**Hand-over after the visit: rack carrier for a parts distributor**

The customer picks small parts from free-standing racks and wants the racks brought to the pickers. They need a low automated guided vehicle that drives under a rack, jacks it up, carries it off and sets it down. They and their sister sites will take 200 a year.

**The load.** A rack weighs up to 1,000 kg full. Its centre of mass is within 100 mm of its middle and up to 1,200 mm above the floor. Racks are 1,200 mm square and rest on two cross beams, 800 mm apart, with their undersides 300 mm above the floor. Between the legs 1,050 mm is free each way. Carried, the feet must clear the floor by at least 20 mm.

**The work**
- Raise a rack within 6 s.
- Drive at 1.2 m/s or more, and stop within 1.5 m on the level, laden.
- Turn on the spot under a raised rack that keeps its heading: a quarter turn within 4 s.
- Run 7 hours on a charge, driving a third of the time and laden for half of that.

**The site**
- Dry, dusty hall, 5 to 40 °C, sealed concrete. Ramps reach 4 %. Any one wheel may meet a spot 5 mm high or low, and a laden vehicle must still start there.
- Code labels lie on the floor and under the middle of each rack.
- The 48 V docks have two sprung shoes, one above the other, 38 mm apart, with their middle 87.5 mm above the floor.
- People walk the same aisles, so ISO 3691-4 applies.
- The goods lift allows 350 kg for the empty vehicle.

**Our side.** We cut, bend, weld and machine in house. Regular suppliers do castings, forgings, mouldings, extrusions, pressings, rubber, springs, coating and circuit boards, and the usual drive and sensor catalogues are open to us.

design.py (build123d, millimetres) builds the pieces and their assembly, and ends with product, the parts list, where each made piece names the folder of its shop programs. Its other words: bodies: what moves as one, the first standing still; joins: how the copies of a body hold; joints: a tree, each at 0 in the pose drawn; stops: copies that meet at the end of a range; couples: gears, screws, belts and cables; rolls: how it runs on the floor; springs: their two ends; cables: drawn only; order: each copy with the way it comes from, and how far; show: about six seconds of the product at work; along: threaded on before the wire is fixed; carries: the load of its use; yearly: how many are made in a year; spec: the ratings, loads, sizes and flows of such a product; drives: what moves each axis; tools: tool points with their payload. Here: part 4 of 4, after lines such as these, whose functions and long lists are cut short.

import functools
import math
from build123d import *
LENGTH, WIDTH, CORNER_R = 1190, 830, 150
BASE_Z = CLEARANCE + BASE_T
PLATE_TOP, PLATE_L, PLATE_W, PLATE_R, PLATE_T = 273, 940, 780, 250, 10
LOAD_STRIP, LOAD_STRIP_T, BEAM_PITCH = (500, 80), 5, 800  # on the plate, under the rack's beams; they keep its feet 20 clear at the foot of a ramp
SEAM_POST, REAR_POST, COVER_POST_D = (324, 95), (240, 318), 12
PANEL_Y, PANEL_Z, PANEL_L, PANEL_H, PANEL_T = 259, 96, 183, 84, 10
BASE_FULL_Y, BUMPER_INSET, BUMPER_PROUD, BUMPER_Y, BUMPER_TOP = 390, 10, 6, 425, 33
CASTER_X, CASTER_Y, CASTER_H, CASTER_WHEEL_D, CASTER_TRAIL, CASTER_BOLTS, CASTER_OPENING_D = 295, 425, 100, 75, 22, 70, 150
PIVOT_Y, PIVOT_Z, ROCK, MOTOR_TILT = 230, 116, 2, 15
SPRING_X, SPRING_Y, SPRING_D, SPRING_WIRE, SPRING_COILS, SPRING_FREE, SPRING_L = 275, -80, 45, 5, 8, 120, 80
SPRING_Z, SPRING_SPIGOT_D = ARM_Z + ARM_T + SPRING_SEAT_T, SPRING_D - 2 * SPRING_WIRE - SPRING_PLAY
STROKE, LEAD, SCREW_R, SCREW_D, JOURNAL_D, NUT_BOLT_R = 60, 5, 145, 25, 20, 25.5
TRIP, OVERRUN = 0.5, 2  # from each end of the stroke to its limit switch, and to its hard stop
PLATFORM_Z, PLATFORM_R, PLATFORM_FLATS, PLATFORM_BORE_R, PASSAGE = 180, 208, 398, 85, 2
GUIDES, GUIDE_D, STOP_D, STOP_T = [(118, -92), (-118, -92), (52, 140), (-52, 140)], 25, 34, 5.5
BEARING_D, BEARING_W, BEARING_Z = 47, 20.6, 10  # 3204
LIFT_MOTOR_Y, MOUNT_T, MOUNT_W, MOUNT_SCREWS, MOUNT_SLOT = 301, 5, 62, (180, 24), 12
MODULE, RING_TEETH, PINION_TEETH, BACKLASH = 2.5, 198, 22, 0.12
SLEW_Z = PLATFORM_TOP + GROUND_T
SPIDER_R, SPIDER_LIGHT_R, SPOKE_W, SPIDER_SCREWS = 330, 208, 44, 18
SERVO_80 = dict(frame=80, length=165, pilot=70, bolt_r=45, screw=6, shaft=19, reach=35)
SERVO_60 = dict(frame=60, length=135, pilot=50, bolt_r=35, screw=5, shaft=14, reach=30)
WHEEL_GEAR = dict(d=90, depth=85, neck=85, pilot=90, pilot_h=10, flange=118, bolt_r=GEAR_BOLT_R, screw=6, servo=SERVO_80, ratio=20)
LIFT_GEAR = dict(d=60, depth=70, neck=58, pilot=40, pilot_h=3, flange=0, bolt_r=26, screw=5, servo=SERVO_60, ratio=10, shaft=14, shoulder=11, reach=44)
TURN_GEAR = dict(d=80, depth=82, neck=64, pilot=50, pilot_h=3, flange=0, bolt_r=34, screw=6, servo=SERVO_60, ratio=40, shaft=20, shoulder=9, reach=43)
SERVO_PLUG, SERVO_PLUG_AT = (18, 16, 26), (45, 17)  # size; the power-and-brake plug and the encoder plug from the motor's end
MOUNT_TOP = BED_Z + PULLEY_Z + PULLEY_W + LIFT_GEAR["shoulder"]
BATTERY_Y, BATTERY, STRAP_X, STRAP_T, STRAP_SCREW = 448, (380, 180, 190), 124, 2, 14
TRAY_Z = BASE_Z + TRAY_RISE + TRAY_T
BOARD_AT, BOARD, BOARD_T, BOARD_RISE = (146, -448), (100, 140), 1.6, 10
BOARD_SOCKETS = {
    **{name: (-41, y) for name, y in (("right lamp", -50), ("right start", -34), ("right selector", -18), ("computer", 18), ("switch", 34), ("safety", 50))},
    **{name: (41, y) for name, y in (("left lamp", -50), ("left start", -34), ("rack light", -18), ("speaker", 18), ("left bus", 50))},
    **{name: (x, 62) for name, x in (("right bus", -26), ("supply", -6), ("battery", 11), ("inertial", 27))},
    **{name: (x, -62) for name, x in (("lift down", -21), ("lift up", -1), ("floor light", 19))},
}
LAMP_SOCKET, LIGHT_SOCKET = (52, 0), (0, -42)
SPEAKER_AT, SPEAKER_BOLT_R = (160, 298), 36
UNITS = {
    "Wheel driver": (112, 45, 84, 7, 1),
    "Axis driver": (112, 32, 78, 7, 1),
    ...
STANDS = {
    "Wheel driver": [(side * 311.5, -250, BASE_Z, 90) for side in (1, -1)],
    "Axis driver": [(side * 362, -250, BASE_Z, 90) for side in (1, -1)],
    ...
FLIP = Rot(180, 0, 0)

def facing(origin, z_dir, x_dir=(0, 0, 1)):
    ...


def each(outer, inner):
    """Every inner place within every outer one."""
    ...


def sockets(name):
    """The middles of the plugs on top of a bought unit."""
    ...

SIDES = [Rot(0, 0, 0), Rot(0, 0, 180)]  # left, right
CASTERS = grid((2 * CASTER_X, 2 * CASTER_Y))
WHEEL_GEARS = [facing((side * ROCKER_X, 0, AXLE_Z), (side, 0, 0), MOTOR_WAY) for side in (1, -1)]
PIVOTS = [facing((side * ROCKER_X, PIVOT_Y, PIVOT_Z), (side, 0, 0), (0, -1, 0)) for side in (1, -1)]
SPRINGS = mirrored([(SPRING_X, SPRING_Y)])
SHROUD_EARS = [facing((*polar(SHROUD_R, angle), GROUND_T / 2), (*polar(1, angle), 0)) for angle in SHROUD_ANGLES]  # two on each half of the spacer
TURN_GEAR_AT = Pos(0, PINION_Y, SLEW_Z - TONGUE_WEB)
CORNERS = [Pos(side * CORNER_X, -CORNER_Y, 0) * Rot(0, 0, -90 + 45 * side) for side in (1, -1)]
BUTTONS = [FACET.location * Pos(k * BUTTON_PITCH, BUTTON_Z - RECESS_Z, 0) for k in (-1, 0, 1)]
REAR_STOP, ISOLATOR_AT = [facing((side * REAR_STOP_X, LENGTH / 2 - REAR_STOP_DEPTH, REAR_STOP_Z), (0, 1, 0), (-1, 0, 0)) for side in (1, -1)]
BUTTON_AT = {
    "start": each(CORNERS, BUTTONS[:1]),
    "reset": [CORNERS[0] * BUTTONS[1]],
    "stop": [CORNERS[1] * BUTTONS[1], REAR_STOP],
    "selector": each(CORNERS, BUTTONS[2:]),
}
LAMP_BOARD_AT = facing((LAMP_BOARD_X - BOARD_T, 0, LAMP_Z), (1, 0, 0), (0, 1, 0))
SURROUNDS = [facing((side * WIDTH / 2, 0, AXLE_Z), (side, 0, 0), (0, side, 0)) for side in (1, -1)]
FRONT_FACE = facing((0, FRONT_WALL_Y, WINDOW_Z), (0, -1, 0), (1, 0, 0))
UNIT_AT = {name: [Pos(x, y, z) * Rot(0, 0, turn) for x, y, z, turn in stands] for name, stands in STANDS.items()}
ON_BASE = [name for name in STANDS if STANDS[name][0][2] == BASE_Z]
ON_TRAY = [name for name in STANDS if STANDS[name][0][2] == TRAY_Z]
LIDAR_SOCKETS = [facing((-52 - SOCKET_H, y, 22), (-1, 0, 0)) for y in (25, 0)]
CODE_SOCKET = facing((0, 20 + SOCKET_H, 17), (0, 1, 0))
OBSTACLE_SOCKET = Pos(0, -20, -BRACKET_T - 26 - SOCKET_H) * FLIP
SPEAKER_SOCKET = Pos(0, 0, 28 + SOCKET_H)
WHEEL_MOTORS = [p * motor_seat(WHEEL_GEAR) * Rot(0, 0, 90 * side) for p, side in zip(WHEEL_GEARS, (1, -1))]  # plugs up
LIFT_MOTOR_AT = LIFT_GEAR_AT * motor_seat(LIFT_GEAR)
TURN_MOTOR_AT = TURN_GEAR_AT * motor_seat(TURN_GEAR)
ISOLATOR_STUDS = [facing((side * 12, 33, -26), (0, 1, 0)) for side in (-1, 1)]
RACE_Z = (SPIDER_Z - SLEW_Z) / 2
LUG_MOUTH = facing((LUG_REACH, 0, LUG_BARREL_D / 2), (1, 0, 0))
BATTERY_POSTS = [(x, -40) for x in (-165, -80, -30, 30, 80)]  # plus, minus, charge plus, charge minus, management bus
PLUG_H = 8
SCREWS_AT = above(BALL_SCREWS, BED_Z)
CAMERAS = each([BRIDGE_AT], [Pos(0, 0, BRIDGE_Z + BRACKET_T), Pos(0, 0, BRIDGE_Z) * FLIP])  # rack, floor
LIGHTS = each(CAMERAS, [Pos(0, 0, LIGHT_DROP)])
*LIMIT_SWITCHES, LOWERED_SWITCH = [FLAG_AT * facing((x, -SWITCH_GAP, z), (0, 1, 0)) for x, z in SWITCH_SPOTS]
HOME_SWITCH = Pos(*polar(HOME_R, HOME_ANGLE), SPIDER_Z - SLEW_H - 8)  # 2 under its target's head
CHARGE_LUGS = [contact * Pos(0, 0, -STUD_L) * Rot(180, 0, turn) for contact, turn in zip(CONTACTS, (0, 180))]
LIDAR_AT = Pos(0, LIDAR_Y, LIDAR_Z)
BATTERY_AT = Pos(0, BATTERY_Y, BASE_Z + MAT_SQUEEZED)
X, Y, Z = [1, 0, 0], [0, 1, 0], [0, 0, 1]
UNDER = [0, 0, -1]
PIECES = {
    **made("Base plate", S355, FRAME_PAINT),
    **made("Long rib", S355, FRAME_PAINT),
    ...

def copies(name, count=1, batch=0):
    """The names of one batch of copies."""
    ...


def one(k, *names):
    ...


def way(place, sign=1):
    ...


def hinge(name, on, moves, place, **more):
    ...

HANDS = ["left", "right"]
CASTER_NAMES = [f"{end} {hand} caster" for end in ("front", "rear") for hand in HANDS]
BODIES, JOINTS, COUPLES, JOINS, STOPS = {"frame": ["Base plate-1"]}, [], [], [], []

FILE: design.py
for k, hand in enumerate(HANDS):
    rocker = f"{hand.title()} rocker-1"
    BODIES[f"{hand} rocker"] = [
        rocker, *one(k, "Pivot sleeve", "Caster bracket", "Spring arm", "Spring seat", "Wheel gearbox", "Wheel motor"), *one(k + 2, "Caster plate"),
        *copies("Pivot bush", 2, k), *copies("Rear caster screw", 4, k), *copies("Wheel gearbox screw", 6, k), *copies("Wheel motor screw", 4, k),
    ]
    BODIES[f"{hand} wheel"] = one(k, "Wheel gearbox output", "Wheel core", "Tread", "Hub cap") + copies("Wheel screw", 8, k)
    BODIES[f"{hand} rotor"] = one(k, "Wheel rotor", "Wheel gearbox input")
    JOINTS += [
        hinge(f"{hand} suspension", "frame", f"{hand} rocker", facing(PIVOTS[k].position, X), range=[-ROCK, ROCK], holds_by="load"),  # wheel and caster stand on the floor
        hinge(f"{hand} wheel", f"{hand} rocker", f"{hand} wheel", facing(WHEEL_GEARS[k].position, X)),
        hinge(f"{hand} rotor", f"{hand} rocker", f"{hand} rotor", WHEEL_MOTORS[k]),
    ]
    COUPLES.append({"follows": f"{hand} rotor", "drive": f"{hand} wheel", "ratio": WHEEL_GEAR["ratio"] * (1 - 2 * k), "between": one(k, "Wheel gearbox input", "Wheel gearbox output"), "unit": True})
    STOPS += [
        {"joint": f"{hand} suspension", "at": ROCK, "between": [rocker, *one(k, "Buffer")]},
        {"joint": f"{hand} suspension", "at": -ROCK, "between": [rocker, *one(k + 2, "Buffer")]},
    ]
    JOINS += [
        *[[piece, rocker, "weld"] for piece in one(k, "Pivot sleeve", "Caster bracket", "Spring arm")],  # MIG fillets
        *[[bush, *one(k, "Pivot sleeve"), "press"] for bush in copies("Pivot bush", 2, k)],
        [*one(k, "Tread", "Wheel core"), "overmould"],  # injected onto the blasted and primed rim
        [*one(k, "Hub cap", "Wheel core"), "snap"],
        [*one(k, "Buffer"), "Base plate-1", "glue"],
        [*one(k + 2, "Buffer"), *one(k, "Rocker stop"), "glue"],
        [*one(k, "Dowel"), "Spacer ring-1", "press"],
        [*one(k, "Contact stud", "Charging contact"), "solder"],  # silver brazed by torch
        [*one(k, "Stop bracket"), "Rear skirt-1", "weld"],  # spot welded, before the skirt is coated
        [*one(k, "Lamp lens", "Corner housing"), "glue"],
        [*one(k, "Deck insert", "Corner housing"), "press"],  # knurled and heat-set
        [*one(k, "Side panel"), "Rear skirt-1", "glue"],
        [*one(k, "Bumper"), "Base plate-1", "glue"],
        [*one(k, "Battery mat"), "Base plate-1", "glue"],
        [*one(k, "Load strip"), "Load plate-1", "glue"],
        *[[insert, *one(k, "Wheel surround"), "press"] for insert in copies("Surround insert", 4, k)],  # knurled and heat-set
    ]

for k, (name, (x, y)) in enumerate(zip(CASTER_NAMES, CASTERS)):
    BODIES[f"{name} fork"], BODIES[f"{name} wheels"] = one(k, "Caster fork"), one(k, "Caster wheels")
    JOINTS += [
        hinge(f"{name} swivel", "frame" if y < 0 else f"{HANDS[k % 2]} rocker", f"{name} fork", Pos(x, y, CASTER_H - 10)),
        hinge(name, f"{name} fork", f"{name} wheels", facing((x, y + CASTER_TRAIL, CASTER_WHEEL_D / 2), X)),
    ]

BODIES["platform"] = [
    *one(0, "Lift platform", "Flag", "Turn gearbox", "Gear guard", "Spacer ring", "Spacer arc", "Slewing inner ring"), "Axis motor-2", "Safety switch-2", "Switch nut-7",
    *copies("Ball nut", 3), *copies("Ball nut screw", 12), *copies("Guide bearing", 4), *copies("Guide bearing screw", 16), *copies("Flag screw", 2),
    *copies("Turn gearbox screw", 4), *copies("Axis motor screw", 4, 1), *copies("Slewing screw", 12), *copies("Dowel", 2), *copies("Gear guard screw", 4),
]
BODIES["turntable"] = [
    *one(0, "Slewing gear", "Spider", "Plate window", "Load plate"), *copies("Load strip", 2),
    *copies("Home target", 2), *copies("Spider screw", SPIDER_SCREWS), *copies("Plate window screw", 4), *copies("Plate screw", 6), *copies("Outer plate screw", 4),
]
BODIES["pinion"] = one(0, "Turn gearbox output", "Pinion", "Pinion washer", "Pinion screw")
BODIES["turn rotor"] = ["Axis rotor-2", "Turn gearbox input-1"]
BODIES["lift pulley"] = one(0, "Lift gearbox output", "Motor pulley", "Pulley washer", "Pulley screw")
BODIES["lift rotor"] = ["Axis rotor-1", "Lift gearbox input-1"]
JOINTS += [
    {"name": "lift", "type": "slide", "on": "frame", "moves": "platform", "at": [*GUIDES[0], PLATFORM_Z], "axis": Z, "range": [-OVERRUN, STROKE + OVERRUN]},
    hinge("turntable", "platform", "turntable", Pos(0, 0, SLEW_Z + RACE_Z)),
    hinge("pinion", "platform", "pinion", TURN_GEAR_AT),
    hinge("turn rotor", "platform", "turn rotor", TURN_MOTOR_AT),
    hinge("lift pulley", "frame", "lift pulley", Pos(0, LIFT_MOTOR_Y, MOUNT_TOP)),
    hinge("lift rotor", "frame", "lift rotor", LIFT_MOTOR_AT),
]
STOPS += [
    {"joint": "lift", "at": -OVERRUN, "between": one(0, "Guide bearing", "Guide foot")},
    {"joint": "lift", "at": STROKE + OVERRUN, "between": one(0, "Guide bearing", "Stop washer")},
]
for k, place in enumerate(SCREWS_AT):
    name = f"lift screw {k + 1}"
    BODIES[name] = one(k, "Ball screw", "Key", "Screw pulley", "Bearing inner ring", "Lock nut")
    JOINTS.append(hinge(name, "frame", name, place * Pos(0, 0, BEARING_Z + BEARING_W / 2)))
    COUPLES.append({"follows": name, "drive": "lift", "ratio": -360 / LEAD, "between": one(k, "Ball screw", "Ball nut"), "unit": True})
COUPLES += [
    {"follows": "lift pulley", "drive": "lift screw 2", "between": ["Motor pulley-1", "Screw pulley-2"], "belt": "Belt-1"},
    {"follows": "lift rotor", "drive": "lift pulley", "ratio": LIFT_GEAR["ratio"], "between": one(0, "Lift gearbox input", "Lift gearbox output"), "unit": True},
    {"follows": "pinion", "drive": "turntable", "ratio": -RING_TEETH / PINION_TEETH, "between": one(0, "Pinion", "Slewing gear")},
    {"follows": "turn rotor", "drive": "pinion", "ratio": TURN_GEAR["ratio"], "between": one(0, "Turn gearbox input", "Turn gearbox output"), "unit": True},
]
# The frame is MIG welded in a fixture, with stitched fillets.
LONG_RIBS, RIBS_ACROSS = copies("Long rib", 2), one(0, "Cross rib", "Bay rib")
FITTINGS = ["Camera collar-1", *copies("Lift seat", 3), *copies("Pivot lug", 4), *copies("Battery stop", 2), *copies("Caster seat", 2)]
BOSSES = copies("Eye boss", 4) + copies("Spring post", 2)
JOINS += [[piece, "Base plate-1", "weld"] for piece in [*BOSSES, "Cross tube-1", *LONG_RIBS, *RIBS_ACROSS, *copies("Side rib", 2), *FITTINGS]]
JOINS += [[cross, long, "weld"] for cross in ["Cross tube-1", *RIBS_ACROSS] for long in LONG_RIBS]
JOINS += [[piece, long, "weld"] for k, long in enumerate(LONG_RIBS) for piece in one(k, "Side rib", "Caster seat")]
JOINS += [[lug, "Cross tube-1", "weld"] for lug in copies("Pivot lug", 4)]


def put(names, source=Z, travel=260):
    return {"put": [names] if isinstance(names, str) else names, "from": source, "travel": travel}


def drive(names, source=Z):
    """Screws and nuts need only their own length."""
    return put(names, source, 60)


def group(name, first, *steps):
    return {"group": name, "steps": [{"put": [first] if isinstance(first, str) else first}, *steps]}


def gear_parts(k, name):
    return one(k, name, name + " output", name + " input")


def ball_screw_steps(k):
    return [
        group(f"housing {k + 1}", one(k, "Bearing housing"), put(one(k, "Bearing outer ring", "Bearing inner ring"), Z, 40), put(one(k, "Circlip"), Z, 20)),
        group(f"ball screw {k + 1}", one(k, "Ball screw", "Ball nut"), put(one(k, "Key"), X, 20), put(one(k, "Screw pulley"), UNDER, 80), put(f"@housing {k + 1}", UNDER, 60), drive(one(k, "Lock nut"), UNDER)),
        put(f"@ball screw {k + 1}"),
    ]


def caster_parts(k):
    return one(k, "Caster plate", "Caster fork", "Caster wheels")


def drive_steps(k):
    out, inward, motor, name = way(PIVOTS[k]), way(PIVOTS[k], -1), way(WHEEL_MOTORS[k], -1), HANDS[k]
    return [
        group(f"{name} wheel", one(k, "Wheel core"), put(one(k, "Tread"), out, 60)),
        group(
            f"{name} drive", f"{name.title()} rocker-1", put(one(k, "Pivot sleeve"), out, 60), put(one(k, "Caster bracket"), UNDER, 30), put(one(k, "Spring arm"), inward, 30),
            put(one(2 * k, "Pivot bush"), out, 40), put(one(2 * k + 1, "Pivot bush"), inward, 40),
            put(caster_parts(k + 2), UNDER, 40), drive(copies("Rear caster screw", 4, k)),
            put(gear_parts(k, "Wheel gearbox"), inward, 80), drive(copies("Wheel gearbox screw", 6, k), out),
            put(one(k, "Wheel motor", "Wheel rotor"), motor, 80), drive(copies("Wheel motor screw", 4, k), motor),
            put(f"@{name} wheel", out, 80), drive(copies("Wheel screw", 8, k), out),
        ),
        put(f"@{name} drive"), put(one(k, "Pivot pin"), out, 120), put(one(k, "Keeper plate"), AHEAD, 20), drive(copies("Keeper screw", 2, k), out),
        group(f"{name} stop", one(k, "Rocker stop"), put(one(k + 2, "Buffer"), UNDER, 80)), put(f"@{name} stop"), drive(copies("Rocker stop screw", 2, k)),
        put(one(k, "Spring seat")), put(one(k, "Rocker spring")), put(one(k, "Spring cap")), drive(one(k, "Spring screw")),
    ]


def corner_steps(k):
    out, facet = way(CORNERS[k] * LAMP_BOARD_AT), way(CORNERS[k] * BUTTONS[0])
    inward, behind = [-v for v in out], [-v for v in facet]
    return [
        group(
            f"{HANDS[k]} corner", one(k, "Corner housing"), put(one(k, "Deck insert"), Z, 20), put(one(k, "Lamp lens"), out, 40),
            put(one(k, "Lamp board"), inward, 40), drive(copies("Lamp screw", 2, k), inward),
            put([*one(k, "Start button", "Selector"), "Stop button-1" if k else "Reset button-1"], facet, 80), drive(one(k, "Start button nut") + copies("Button nut", 2, k), behind),
        ),
        put(f"@{HANDS[k]} corner"),
    ]


def surround_steps(k):
    inward = way(SURROUNDS[k], -1)
    return group(f"{HANDS[k]} surround", one(k, "Wheel surround"), put(copies("Surround insert", 4, k), inward, 20))


def units(names):
    return [copy for name in names for copy in copies(name, len(STANDS[name]))]


AHEAD, RIGHT = [0, -1, 0], [-1, 0, 0]
# The screws of casters, drives, lift and turntable go in with medium threadlocker, which is not listed
ORDER = [
    {"put": ["Base plate-1"]}, put(BOSSES), put("Cross tube-1"), put(LONG_RIBS), put(RIBS_ACROSS + copies("Side rib", 2)), put(FITTINGS),
    *[put(caster_parts(k), UNDER, 130) for k in range(2)], drive(copies("Caster screw", 8)), drive(copies("Lifting eye", 4)), put(copies("Buffer", 2)),
    group(
        "lift", "Lift base-1", *[step for k in range(3) for step in ball_screw_steps(k)], drive(copies("Housing screw", 12), UNDER),
        put(copies("Guide foot", 4)), put(copies("Guide rod", 4)), drive(copies("Rod screw", 4), UNDER),
    ),
    put(copies("Spherical washer", 3)), put("@lift"), drive(copies("Lift base screw", 3), UNDER),
    put(copies("Cable saddle", 2) + copies("Cable trough", 2)), drive(copies("Cable way screw", 8)),
    group(
        "lift drive", "Motor mount-1", put(gear_parts(0, "Lift gearbox"), Z, 60), drive(copies("Lift gearbox screw", 4), UNDER),
        put("Motor pulley-1", UNDER, 80), put("Pulley washer-1", UNDER, 60), drive("Pulley screw-1", UNDER), drive(copies("Jack nut", 2), Y), drive(copies("Jack screw", 2), Y),
    ),
    put("@lift drive"), *[{"put": [belt], "in_place": "wound"} for belt in copies("Belt", 2)],  # the endless belts are looped on slack, then jacked tight
    put(copies("Mount washer", 4), Z, 20), drive(copies("Mount screw", 4)), put(one(0, "Axis motor", "Axis rotor"), RIGHT, 60), drive(copies("Axis motor screw", 4), RIGHT),
    group(
        "cameras", "Camera bridge-1", put("Code camera-1", Z, 40), drive(copies("Code camera screw", 2)), put("Code camera-2", UNDER, 100), drive(copies("Code camera screw", 2, 1), UNDER),
        drive(copies("Light spacer", 4)), put("Rack light board-1", Z, 30), drive(copies("Light screw", 4)),
        drive(copies("Light spacer", 4, 1), UNDER), put("Floor light board-1", UNDER, 60), drive(copies("Light screw", 4, 1), UNDER),
    ),
    put("@cameras"), drive(copies("Bridge screw", 4)),
    group(
        "limit switches", "Switch bracket-1", drive(copies("Switch nut", 6)[1::2], RIGHT), drive([*copies("Proximity switch", 2), "Safety switch-1"], RIGHT), drive(copies("Switch nut", 6)[::2], X),
    ),
    put("@limit switches"), drive(copies("Switch bracket screw", 2)),
    put(units(ON_BASE) + ["Speaker-1"]), put(copies("Unit screw", 2 * len(units(ON_BASE)) + 2), Z, 160),
    *drive_steps(0), *drive_steps(1),
    group("platform", "Lift platform-1", put(copies("Guide bearing", 4), UNDER, 40), drive(copies("Guide bearing screw", 16), UNDER), put("Flag-1", UNDER, 40), drive(copies("Flag screw", 2), UNDER)),
    put("@platform"), drive(copies("Ball nut screw", 12)), put(copies("Stop washer", 4), Z, 30), drive(copies("Stop screw", 4)),
    group(
        "turntable drive", "Spacer ring-1", put(copies("Dowel", 2), Z, 40), drive("Safety switch-2", UNDER), drive("Switch nut-7", UNDER),
        put(gear_parts(0, "Turn gearbox"), UNDER, 80), drive(copies("Turn gearbox screw", 4)), put(one(1, "Axis motor", "Axis rotor"), X, 80), drive(copies("Axis motor screw", 4, 1), X),
        put("Pinion-1", Z, 60), put("Pinion washer-1", Z, 40), drive("Pinion screw-1"),
    ),
    put("@turntable drive"), put("Spacer arc-1"),
    group("slewing ring", one(0, "Slewing inner ring", "Slewing gear"), drive(copies("Home target", 2), UNDER)), put("@slewing ring", Z, 100), drive(copies("Slewing screw", 12)),
    put("Gear guard-1", Z, 120), *[drive(one(k, "Gear guard screw"), way(ear)) for k, ear in enumerate(SHROUD_EARS)],
    drive(copies("Tray spacer", 4)), put("Electronics tray-1"), drive(copies("Tray screw", 4)), put(units(ON_TRAY)), drive(copies("Tray unit screw", 6)),
    drive(copies("Board spacer", 6)), put("Control board-1"), drive(copies("Board screw", 6)),
    group("lidar", "Lidar bracket-1", put(one(0, "Lidar", "Lidar head"), Z, 40), drive(copies("Lidar screw", 4), UNDER), put("Lidar guard-1", Z, 140), drive(copies("Guard screw", 2), Y)),
    put("@lidar"), drive(copies("Lidar bracket screw", 4)),
    group("obstacle camera", "End bracket-1", put("Obstacle camera-1", Y, 60), put("Camera window-1", AHEAD, 30), drive(copies("Camera window screw", 4), AHEAD)),
    *[group(f"contact {k + 1}", one(k, "Charging contact"), put(one(k, "Contact stud"), AHEAD, 20)) for k in range(2)],
    group(
        "charging block", "Charging insulator-1", put("@contact 1", Y, 40), put("@contact 2", Y, 40), drive(copies("Contact screw", 4), Y), drive(copies("Charging nut", 4, 1), AHEAD),
        put("End bracket-2", AHEAD, 40), drive(copies("Insulator screw", 4), Y), drive(copies("Charging nut", 4), AHEAD),
        put(copies("Cable lug", 2), AHEAD, 20), put(copies("Lug washer", 2), AHEAD, 20), drive(copies("Lug screw", 2), AHEAD),
    ),
    put("@obstacle camera"), put("@charging block"), drive(copies("End bracket screw", 4)),
    put(copies("Battery mat", 2)), put("Battery-1"), put(copies("Battery strap", 2)), drive(copies("Strap screw", 4)),
    *corner_steps(0), *corner_steps(1), drive(copies("Corner screw", 4)), put(copies("Cover post", 6)), drive(copies("Post screw", 6), UNDER),
    surround_steps(0), surround_steps(1),
    group(
        "skirts", "Rear skirt-1", put(copies("Stop bracket", 2), AHEAD, 40), put("Stop button-2", Y, 60), drive("Button nut-5", AHEAD), put("Isolator-1", AHEAD, 60), drive("Button nut-6", Y),
        put("Side panel-1", X, 20), put("Side panel-2", RIGHT, 20), put("@left surround", X, 20), put("@right surround", RIGHT, 20),
        put("Front skirt-1", AHEAD, 60), drive(copies("Surround screw", 4), RIGHT), drive(copies("Surround screw", 4, 1), X),
    ),
    put("@skirts"), drive(copies("Skirt screw", 12)), put("Bumper-1", AHEAD, 200), put("Bumper-2", Y, 200), put("Hub cap-1", X, 30), put("Hub cap-2", RIGHT, 30),
    put(one(0, "Front cover", "Rear cover"), Z, 140), drive(copies("Cover screw", 8)),
    group("spider", "Spider-1", put("Plate window-1", UNDER, 20), drive(copies("Plate window screw", 4), UNDER)),
    put("@spider", Z, 60), drive(copies("Spider screw", SPIDER_SCREWS)), group("load plate", "Load plate-1", put(copies("Load strip", 2), Z, 40)), put("@load plate", Z, 60), drive(copies("Plate screw", 6) + copies("Outer plate screw", 4)),
]


# ---------------------------------------------------------------- cables

RED_WIRE, BLACK_WIRE, POWER, SIGNAL, DATA, SAFETY = "red rubber", "black rubber", "orange rubber", "grey rubber", "green rubber", "yellow rubber"
BEND = 3.6  # radius, in cable diameters
SWITCH_TAIL = Pos(0, 0, -50) * FLIP
LAMP_PLUG = LAMP_BOARD_AT * Pos(*LAMP_SOCKET) * FLIP
LIGHT_PLUGS = each(LIGHTS, [Pos(*LIGHT_SOCKET) * FLIP])
LOOP_TIE_X, LOOP_BELLY_Y = 204, -165  # the platform's leads are tied at the turntable motor's end
BUS_IN, BUS_OUT, SAFE, PLUS, MINUS, ENCODER, MOTOR = range(7)  # a driver's plugs


def tie(side, dx, dy, z, heading):
    """Where a loop from a moving body is tied to a front cover post. No cable passes a wall; ties and plugs are not drawn"""
    return facing((side * (SEAM_POST[0] + dx), dy - SEAM_POST[1], z), heading)


def plug(name, k, copy=0):
    return UNIT_AT[name][copy] * Pos(*sockets(name)[k], UNITS[name][2] + PLUG_H)


def socket(name):
    return Pos(*BOARD_AT, TRAY_Z + BOARD_RISE + BOARD_T) * Pos(*BOARD_SOCKETS[name])


def post(k, end):
    x, y = BATTERY_POSTS[k]
    return BATTERY_AT * facing((x, y + end * 15, BATTERY[2] + 8), (0, end, 0))


def motor_plug(place, size, k, side):
    """The power plug (0) or the encoder plug (1), turned to one side of the motor."""
    return place * facing((size["frame"] / 2 + SERVO_PLUG[0] / 2, side * SERVO_PLUG[1] / 2, SERVO_PLUG_AT[k] - size["length"]), (0, side, 0))


def wheel_loop(copy, k, x):
    """From a wheel motor's plug outward to x, and round toward the front."""
    side = 1 - 2 * copy
    mouth = motor_plug(WHEEL_MOTORS[copy], SERVO_80, k, -side)
    _, y, z = mouth.position
    return [(f"{HANDS[copy]} rocker", p) for p in (mouth, facing((side * x, y - x + abs(mouth.position.X), z), AHEAD))]


def button_back(name, k):
    return BUTTON_AT[name][k] * Pos(0, 0, -30 if name == "start" else -34) * FLIP


def bumper_lead(k):
    """The lead rises from the contact edge between base and skirt."""
    return SIDES[k] * Pos(BUMPER_INSET - 4 - WIDTH / 2, -BUMPER_Y - 8, BASE_Z)


def cable(d, finish, start, moves, end, loop=()):
    """A cable leaves each plug straight and runs along the axes: "z140 x" is up to z = 140, then across to the far plug's x; "x20,z60" runs aslant.

    With a loop it comes by places (body, place) from a moving body, and hangs free between the last on that body and the start, where it is tied.
    """
    r = BEND * d
    first, last = (p.position + Plane(p).z_dir * (1.3 * r if max(map(abs, way(p))) < 1 else r + 1) for p in (start, end))
    corners = [start.position, first]
    for move in moves.split():
        at = list(corners[-1])
        for word in move.split(","):
            k = "xyz".index(word[0])
            at[k] = float(word[1:] or tuple(last)[k])
        corners.append(Vector(at))
    corners[-1:] = [end.position + (corners[-1] - end.position).project_to_line(Plane(end).z_dir), end.position]
    through = [(body, p.position, Plane(p).z_dir) for body, p in (*loop, ("frame", start))]
    for a, b, c in zip(corners, corners[1:], corners[2:]):
        u, v = (b - a).normalized(), (c - b).normalized()
        reach = r * math.tan(math.radians(u.get_angle(v) / 2))
        if reach > 0.5:
            through += [("frame", b - u * reach, u), ("frame", b + v * reach, v)]
    through.append(("frame", end.position, -Plane(end).z_dir))
    return {"d": d, "finish": finish, "through": [[body, [round(v, 2) for v in p], [round(v, 4) for v in u]] for body, p, u in through]}


def lift_cable(d, finish, mouth, belly_x, z, moves, end):
    """A lead from the platform bends to +x, and hangs in a service loop, an S, between the motor's end and a cover post.

    The post's tie, at z, is level with the platform's near half the stroke; fully raised, the loop is still 20 longer than the straight way.
    """
    bend = mouth.position + (Vector(X) + Plane(mouth).z_dir) * BEND * d
    held = [("platform", p) for p in (mouth, facing(bend, X), facing((LOOP_TIE_X, bend.Y, bend.Z), X))]
    return cable(d, finish, tie(1, 0, -10.5, z, X), moves, end, [*held, ("frame", facing((belly_x, LOOP_BELLY_Y, z), Y))])


# Rails; the keyed isolator at the rear cuts them all.
#   48 V drives: battery (40 Ah), isolator, 100 A fuse, contactor, distribution block; 16 mm2 cores (8 mm), 70 A with all four axes at their rating, 190 A at their peaks.
#     From the block each wheel driver has a 40 A fuse and two 6 mm2 cores (6 mm), each axis driver a 20 A fuse and two 2.5 mm2 cores (4 mm).
#   48 V logic: isolator, 10 A fuse, converter, 2.5 mm2; it stays on when the contactor drops.
#   Charging: the contacts feed the battery's fused charge port, 30 A in 6 mm2, and are dead until a dock or a portable charger is on them.
#   24 V: converter, 10 A, of which 6 A are used; the control board shares it out through seven resettable fuses of 0.5 to 2.6 A, and makes its own 5 V and 3.3 V.
# Motors: orange cable for phases and 24 V brake, green for the encoder, each to its driver, which has the brake output.
#   Left and right wheel: wheel drivers 1 and 2 (30 A, 90 A peak), 4 mm2 phases (13 mm). Turntable and lift: axis drivers 1 and 2 (15 A, 45 A peak), 1.5 mm2 phases (9 mm).
#   The two grey bus cables carry CAN and 24 V for logic from the control board through both drivers of a side.
# Stop circuit, yellow, in two pulse-tested channels throughout; none of it passes the control board, which only feeds the relay and reads its state.
#   Each driver has its own cable from the safety relay, with both torque-off channels and the brake's 24 V; it brings back the tracks of that axis's encoder.
#   Two safety switches tell the relay that the lift is down and that the plate lies lengthwise. Not down, or a broken lead, counts as laden.
#   From these and the four speeds the relay picks the scanner's field, which spans 125 degrees to each side:
#     empty: as wide as the body, longer with speed; laden: as wide as a 1200 rack, longer with speed;
#     lift moving, turntable moving or a turn on the spot: out to 1200 from the axis, which is 350 beyond the corner of that rack;
#     rack entry, short and narrow: only under 0.3 m/s, with the lift down, the plate lengthwise, and torque off on lift and turntable.
#   Laden fields leave out the sectors of the rack's own legs, which the relay follows from home by the turntable's tracks.
#   Where the scanner cannot see, the relay holds to 0.3 m/s (ISO 3691-4), with lamps and speaker warning: reversing, and the rack's corner over the floor (20 deg/s).
#     The turntable's full speed serves only to keep the rack still while the vehicle turns under it.
#   Scanner: the drives brake on a watched ramp, then torque is off and the brakes close; 2 s after the field is clear the vehicle starts again.
#   Stop buttons and contact edges: the contactor drops too, and its mirror contact is read back; only the reset button sets it again.
#   The left selector frees the wheel brakes for pushing, with torque off. The right one chooses automatic or hand control.
# Ethernet, green: scanner, computer, all three cameras and the wireless client are on the switch, which powers the last four: 6 + 3 + 3 + 5 = 17 W of its 20.
# Control board, grey: computer, battery and inertial sensor on CAN; inputs for the lift's limit switches, start buttons and mode selector, and from the relay for home;
#   low-side outputs for lamps, floor light, rack light and speaker. Each of its five CAN sockets has a TVS array to ground. There is no fan.
# Past the lift, power runs in the right trough and signals in the left one; the cameras' and lights' leads leave it under the saddles.
CABLES = [
    # Battery, isolator, fuses, contactor and distribution
    cable(8, RED_WIRE, post(0, 1), "x y", ISOLATOR_AT * ISOLATOR_STUDS[1]),
    cable(8, RED_WIRE, ISOLATOR_AT * ISOLATOR_STUDS[0], "y x", plug("Fuse", 0)),
    cable(8, RED_WIRE, plug("Fuse", 2), "z145 x-185 z85 y z145 x", plug("Contactor", 2)),
    cable(8, RED_WIRE, plug("Contactor", 0), "y-330 x y", plug("Distribution block", 2)),
    cable(8, BLACK_WIRE, post(1, -1), "y335 z85 x-203 y z145 x", plug("Distribution block", 8)),
    cable(4, RED_WIRE, plug("Fuse", 1), "z112 y330 x-205 y-195 x-235 y x", plug("Converter", 0)),
    cable(4, BLACK_WIRE, plug("Distribution block", 9), "y-250 x-160 y x", plug("Converter", 1)),
    cable(6, RED_WIRE, post(2, 1), "y x-75 z", CHARGE_LUGS[0] * LUG_MOUTH),
    cable(6, BLACK_WIRE, post(3, 1), "y x75 z", CHARGE_LUGS[1] * LUG_MOUTH),
    # The drivers' supplies
    cable(6, RED_WIRE, plug("Distribution block", 5), "z105 y-345 z60 x203 z150 x y", plug("Wheel driver", PLUS, 0)),
    cable(6, BLACK_WIRE, plug("Distribution block", 11), "z112 y-335 x220 y-280 z160 x265 y x", plug("Wheel driver", MINUS, 0)),
    cable(6, RED_WIRE, plug("Distribution block", 0), "z150 y-295 x y", plug("Wheel driver", PLUS, 1)),
    cable(6, BLACK_WIRE, plug("Distribution block", 6), "z y-170 x-240 y x", plug("Wheel driver", MINUS, 1)),
    cable(4, RED_WIRE, plug("Distribution block", 4), "z110 y-340 x203 z145 x y", plug("Axis driver", PLUS, 0)),
    cable(4, BLACK_WIRE, plug("Distribution block", 10), "z115 y-340 x198 z155 x310 y x", plug("Axis driver", MINUS, 0)),
    cable(4, RED_WIRE, plug("Distribution block", 1), "z145 y-290 x y", plug("Axis driver", PLUS, 1)),
    cable(4, BLACK_WIRE, plug("Distribution block", 7), "z135 y-185 x-320 y x", plug("Axis driver", MINUS, 1)),
    # Motors, brakes and encoders
    cable(13, POWER, tie(1, -12.5, 0, 210, AHEAD), "y", plug("Wheel driver", MOTOR, 0), wheel_loop(0, 0, 345)),
    cable(5, DATA, tie(1, -12.5, 0, 222, AHEAD), "y", plug("Wheel driver", ENCODER, 0), wheel_loop(0, 1, 356)),
    cable(13, POWER, tie(-1, -12.5, 0, 190, AHEAD), "y", plug("Wheel driver", MOTOR, 1), wheel_loop(1, 0, 345)),
    cable(5, DATA, tie(-1, -12.5, 0, 202, AHEAD), "y", plug("Wheel driver", ENCODER, 1), wheel_loop(1, 1, 356)),
    lift_cable(9, POWER, motor_plug(TURN_MOTOR_AT, SERVO_60, 0, 1), 282, 189, "x y", plug("Axis driver", MOTOR)),
    lift_cable(5, DATA, motor_plug(TURN_MOTOR_AT, SERVO_60, 1, 1), 292, 197, "x y", plug("Axis driver", ENCODER)),
    cable(9, POWER, motor_plug(LIFT_MOTOR_AT, SERVO_60, 0, -1), "x-202,z100 y z180 x", plug("Axis driver", MOTOR, 1)),
    cable(5, DATA, motor_plug(LIFT_MOTOR_AT, SERVO_60, 1, -1), "x-200,z122 y-180 x-325 y z160 x", plug("Axis driver", ENCODER, 1)),
    # 24 V and CAN
    cable(5, BLACK_WIRE, plug("Converter", 2), "z120 y-340 x y", socket("supply")),
    cable(5, SIGNAL, socket("left bus"), "z95 x150 z145 y-335 x275 y x", plug("Wheel driver", BUS_IN, 0)),
    cable(5, SIGNAL, plug("Wheel driver", BUS_OUT, 0), "x275 y-340 x y", plug("Axis driver", BUS_IN, 0)),
    cable(5, SIGNAL, socket("right bus"), "z105 y-345 x-150 z145 y x", plug("Wheel driver", BUS_IN, 1)),
    cable(5, SIGNAL, plug("Wheel driver", BUS_OUT, 1), "z150 x-275 y-245 x y", plug("Axis driver", BUS_IN, 1)),
    cable(4, SIGNAL, socket("battery"), "y-350 z112 x245 y-240 x205 y350 x z", post(4, -1)),
    cable(4, SIGNAL, socket("inertial"), "z112 x y", plug("Inertial sensor", 0)),
    cable(4, SIGNAL, socket("computer"), "x55 z x-10 y-400 x y", plug("Computer", 2)),
    cable(4, SIGNAL, socket("switch"), "z y-445 x70 y x", plug("Ethernet switch", 2)),
    # Stop circuit
    cable(4, SAFETY, socket("safety"), "z y-435 x y", plug("Safety relay", 2)),
    cable(4, SAFETY, button_back("reset", 0), "y-465 x y", plug("Safety relay", 3)),
    cable(4, SAFETY, button_back("selector", 0), "x165 y x", plug("Safety relay", 4)),
    cable(4, SAFETY, button_back("stop", 0), "x-205 z85 y z115 x", plug("Safety relay", 5)),
    cable(4, SAFETY, button_back("stop", 1), "y525 x245 y495 x203 z85 y-225 z55.5 y-325 z125 x165 y x105 y-330 x y", plug("Safety relay", 13)),
    cable(4, SAFETY, bumper_lead(0), "z112 x-340 y-350 x z145 y", plug("Safety relay", 6)),
    cable(4, SAFETY, bumper_lead(1), "z65 x375 z32 y260 x219 z120 x184 y-225 x225 y-350 x145 y-395 x88 x,y", plug("Safety relay", 8)),
    cable(5, SAFETY, LIDAR_AT * LIDAR_SOCKETS[1], "x-90 z75 y z x", plug("Safety relay", 0)),
    cable(4, SAFETY, LOWERED_SWITCH * SWITCH_TAIL, "y-190 x-110 z150 y x", plug("Safety relay", 1)),
    lift_cable(4, SAFETY, HOME_SWITCH * SWITCH_TAIL, 272, 182, "y-170 z138 y-260 x265 y-335 x y", plug("Safety relay", 7)),
    cable(4, SAFETY, plug("Contactor", 1), "z130 y-330 x y", plug("Safety relay", 12)),
    cable(5, SAFETY, plug("Safety relay", 14), "z x270 y x", plug("Wheel driver", SAFE, 0)),
    cable(5, SAFETY, plug("Safety relay", 10), "z x-155 y x", plug("Wheel driver", SAFE, 1)),
    cable(5, SAFETY, plug("Safety relay", 9), "z x265 y-305 x y", plug("Axis driver", SAFE, 0)),
    cable(5, SAFETY, plug("Safety relay", 11), "z145 x-205 z95 y-305 z135 x-305 y x", plug("Axis driver", SAFE, 1)),
    # Ethernet
    cable(5, DATA, plug("Computer", 3), "y-345 x-110 y x", plug("Ethernet switch", 3)),
    cable(5, DATA, LIDAR_AT * LIDAR_SOCKETS[0], "x-90 y x", plug("Ethernet switch", 1)),
    cable(5, DATA, CAMERAS[0] * CODE_SOCKET, "x-84 z55 x-205 y-190 x z y", plug("Ethernet switch", 6)),
    cable(5, DATA, CAMERAS[1] * CODE_SOCKET, "x62 z49.5 x171 y-170 z87 y-208 z31 y-325 z125 y x", plug("Ethernet switch", 7)),
    cable(5, DATA, plug("Wireless client", 0), "x198 z y-210 z32 x140 y-325 z x y", plug("Ethernet switch", 8)),
    cable(5, DATA, FRONT_FACE * OBSTACLE_SOCKET, "y-432 z108 x,y", plug("Ethernet switch", 0)),
    # Switches, buttons, lamps and speaker
    cable(4, SIGNAL, LIMIT_SWITCHES[0] * SWITCH_TAIL, "y-190 x-75 z105 y-340 x y", socket("lift down")),
    cable(4, SIGNAL, LIMIT_SWITCHES[1] * SWITCH_TAIL, "y-355 z115 x y", socket("lift up")),
    cable(4, SIGNAL, button_back("start", 0), "y x", socket("left start")),
    cable(4, SIGNAL, CORNERS[0] * LAMP_PLUG, "y-455 z112 x340 y x", socket("left lamp")),
    cable(4, SIGNAL, button_back("start", 1), "x-200 z80 y-550 x65 y x", socket("right start")),
    cable(4, SIGNAL, CORNERS[1] * LAMP_PLUG, "y-520 x-224 z90 y-549 x y", socket("right lamp")),
    cable(4, SIGNAL, button_back("selector", 1), "y-500 x-205 z85 y-550 x65 y x", socket("right selector")),
    cable(4, SIGNAL, LIGHT_PLUGS[0], "z145 x74 z55 x164 y-170 z87 y-205 z32 x130 y-325 x z95 y", socket("rack light")),
    cable(4, SIGNAL, LIGHT_PLUGS[1], "x-72 z49.5 x-205 y-185 x-145 z115 y-345 x y", socket("floor light")),
    cable(4, SIGNAL, Pos(*SPEAKER_AT, BASE_Z) * SPEAKER_SOCKET, "z100 x203 y-230 z y-320 x150 y x", socket("speaker")),
]

product = {
    "name": "Latent jack-up lifting AGV, 1000 kg",
    "yearly": 200,
    "pieces": PIECES,
    "bodies": BODIES,
    "joins": JOINS,
    "joints": JOINTS,
    "stops": STOPS,
    "springs": [{"copy": f"Rocker spring-{k + 1}", "from": ["frame", [*at, SPRING_Z + SPRING_L]], "to": [f"{HANDS[k]} rocker", [*at, SPRING_Z]]} for k, at in enumerate(SPRINGS)],
    "couples": COUPLES,
    "drives": [
        # 3.2 N m x 20 x 0.85; 3000 rpm / 20 gives 1.41 m/s on the 180 mm wheel, which laden grips with 2.5 kN x 0.6, or 135 N m
        *[{"joint": f"{hand} wheel", "by": one(k, "Wheel motor", "Wheel rotor"), "rated": 54, "peak": 160, "speed": 900, "brake": True} for k, hand in enumerate(HANDS)],
        # 1.27 N m x 10 x 2 x 2 pi / 5 mm x 0.75 is 23.9 kN; the driver's current limit keeps it to what the belts bear
        {"joint": "lift", "by": one(0, "Axis motor", "Axis rotor"), "rated": 20000, "peak": 21000, "speed": 12.5, "brake": True},
        # 1.27 N m x 40 x 9 x 0.85
        {"joint": "turntable", "by": one(1, "Axis motor", "Axis rotor"), "rated": 388, "peak": 900, "speed": 50, "brake": True},
    ],
    "tools": [{"on": "Load plate-1", "at": [0, 0, PLATE_TOP + LOAD_STRIP_T], "payload_kg": 1000}],
    "carries": [{"on": ["Load plate-1"], "newtons": 9810}],
    "rolls": {"along": AHEAD, "wheels": [[f"{hand} wheel", f"Tread-{k + 1}"] for k, hand in enumerate(HANDS)] + [[name, f"Caster wheels-{k + 1}"] for k, name in enumerate(CASTER_NAMES)]},
    "cables": CABLES,
    "order": ORDER,
    "show": [
        {"move": {"roll": 500}, "seconds": 1.5},
        {"move": {"lift": STROKE}, "seconds": 1.5},
        {"move": {"turntable": 180}, "seconds": 2},
        {"move": {"roll": 0}, "seconds": 1.5},
        {"move": {"lift": 0}, "seconds": 1},
    ],
    "spec": {"size": [LENGTH + 2 * BUMPER_PROUD, WIDTH + 2 * PANEL_T, PLATE_TOP + LOAD_STRIP_T], "grams": 260000, "volts": 48, "run_hours": 7},
}
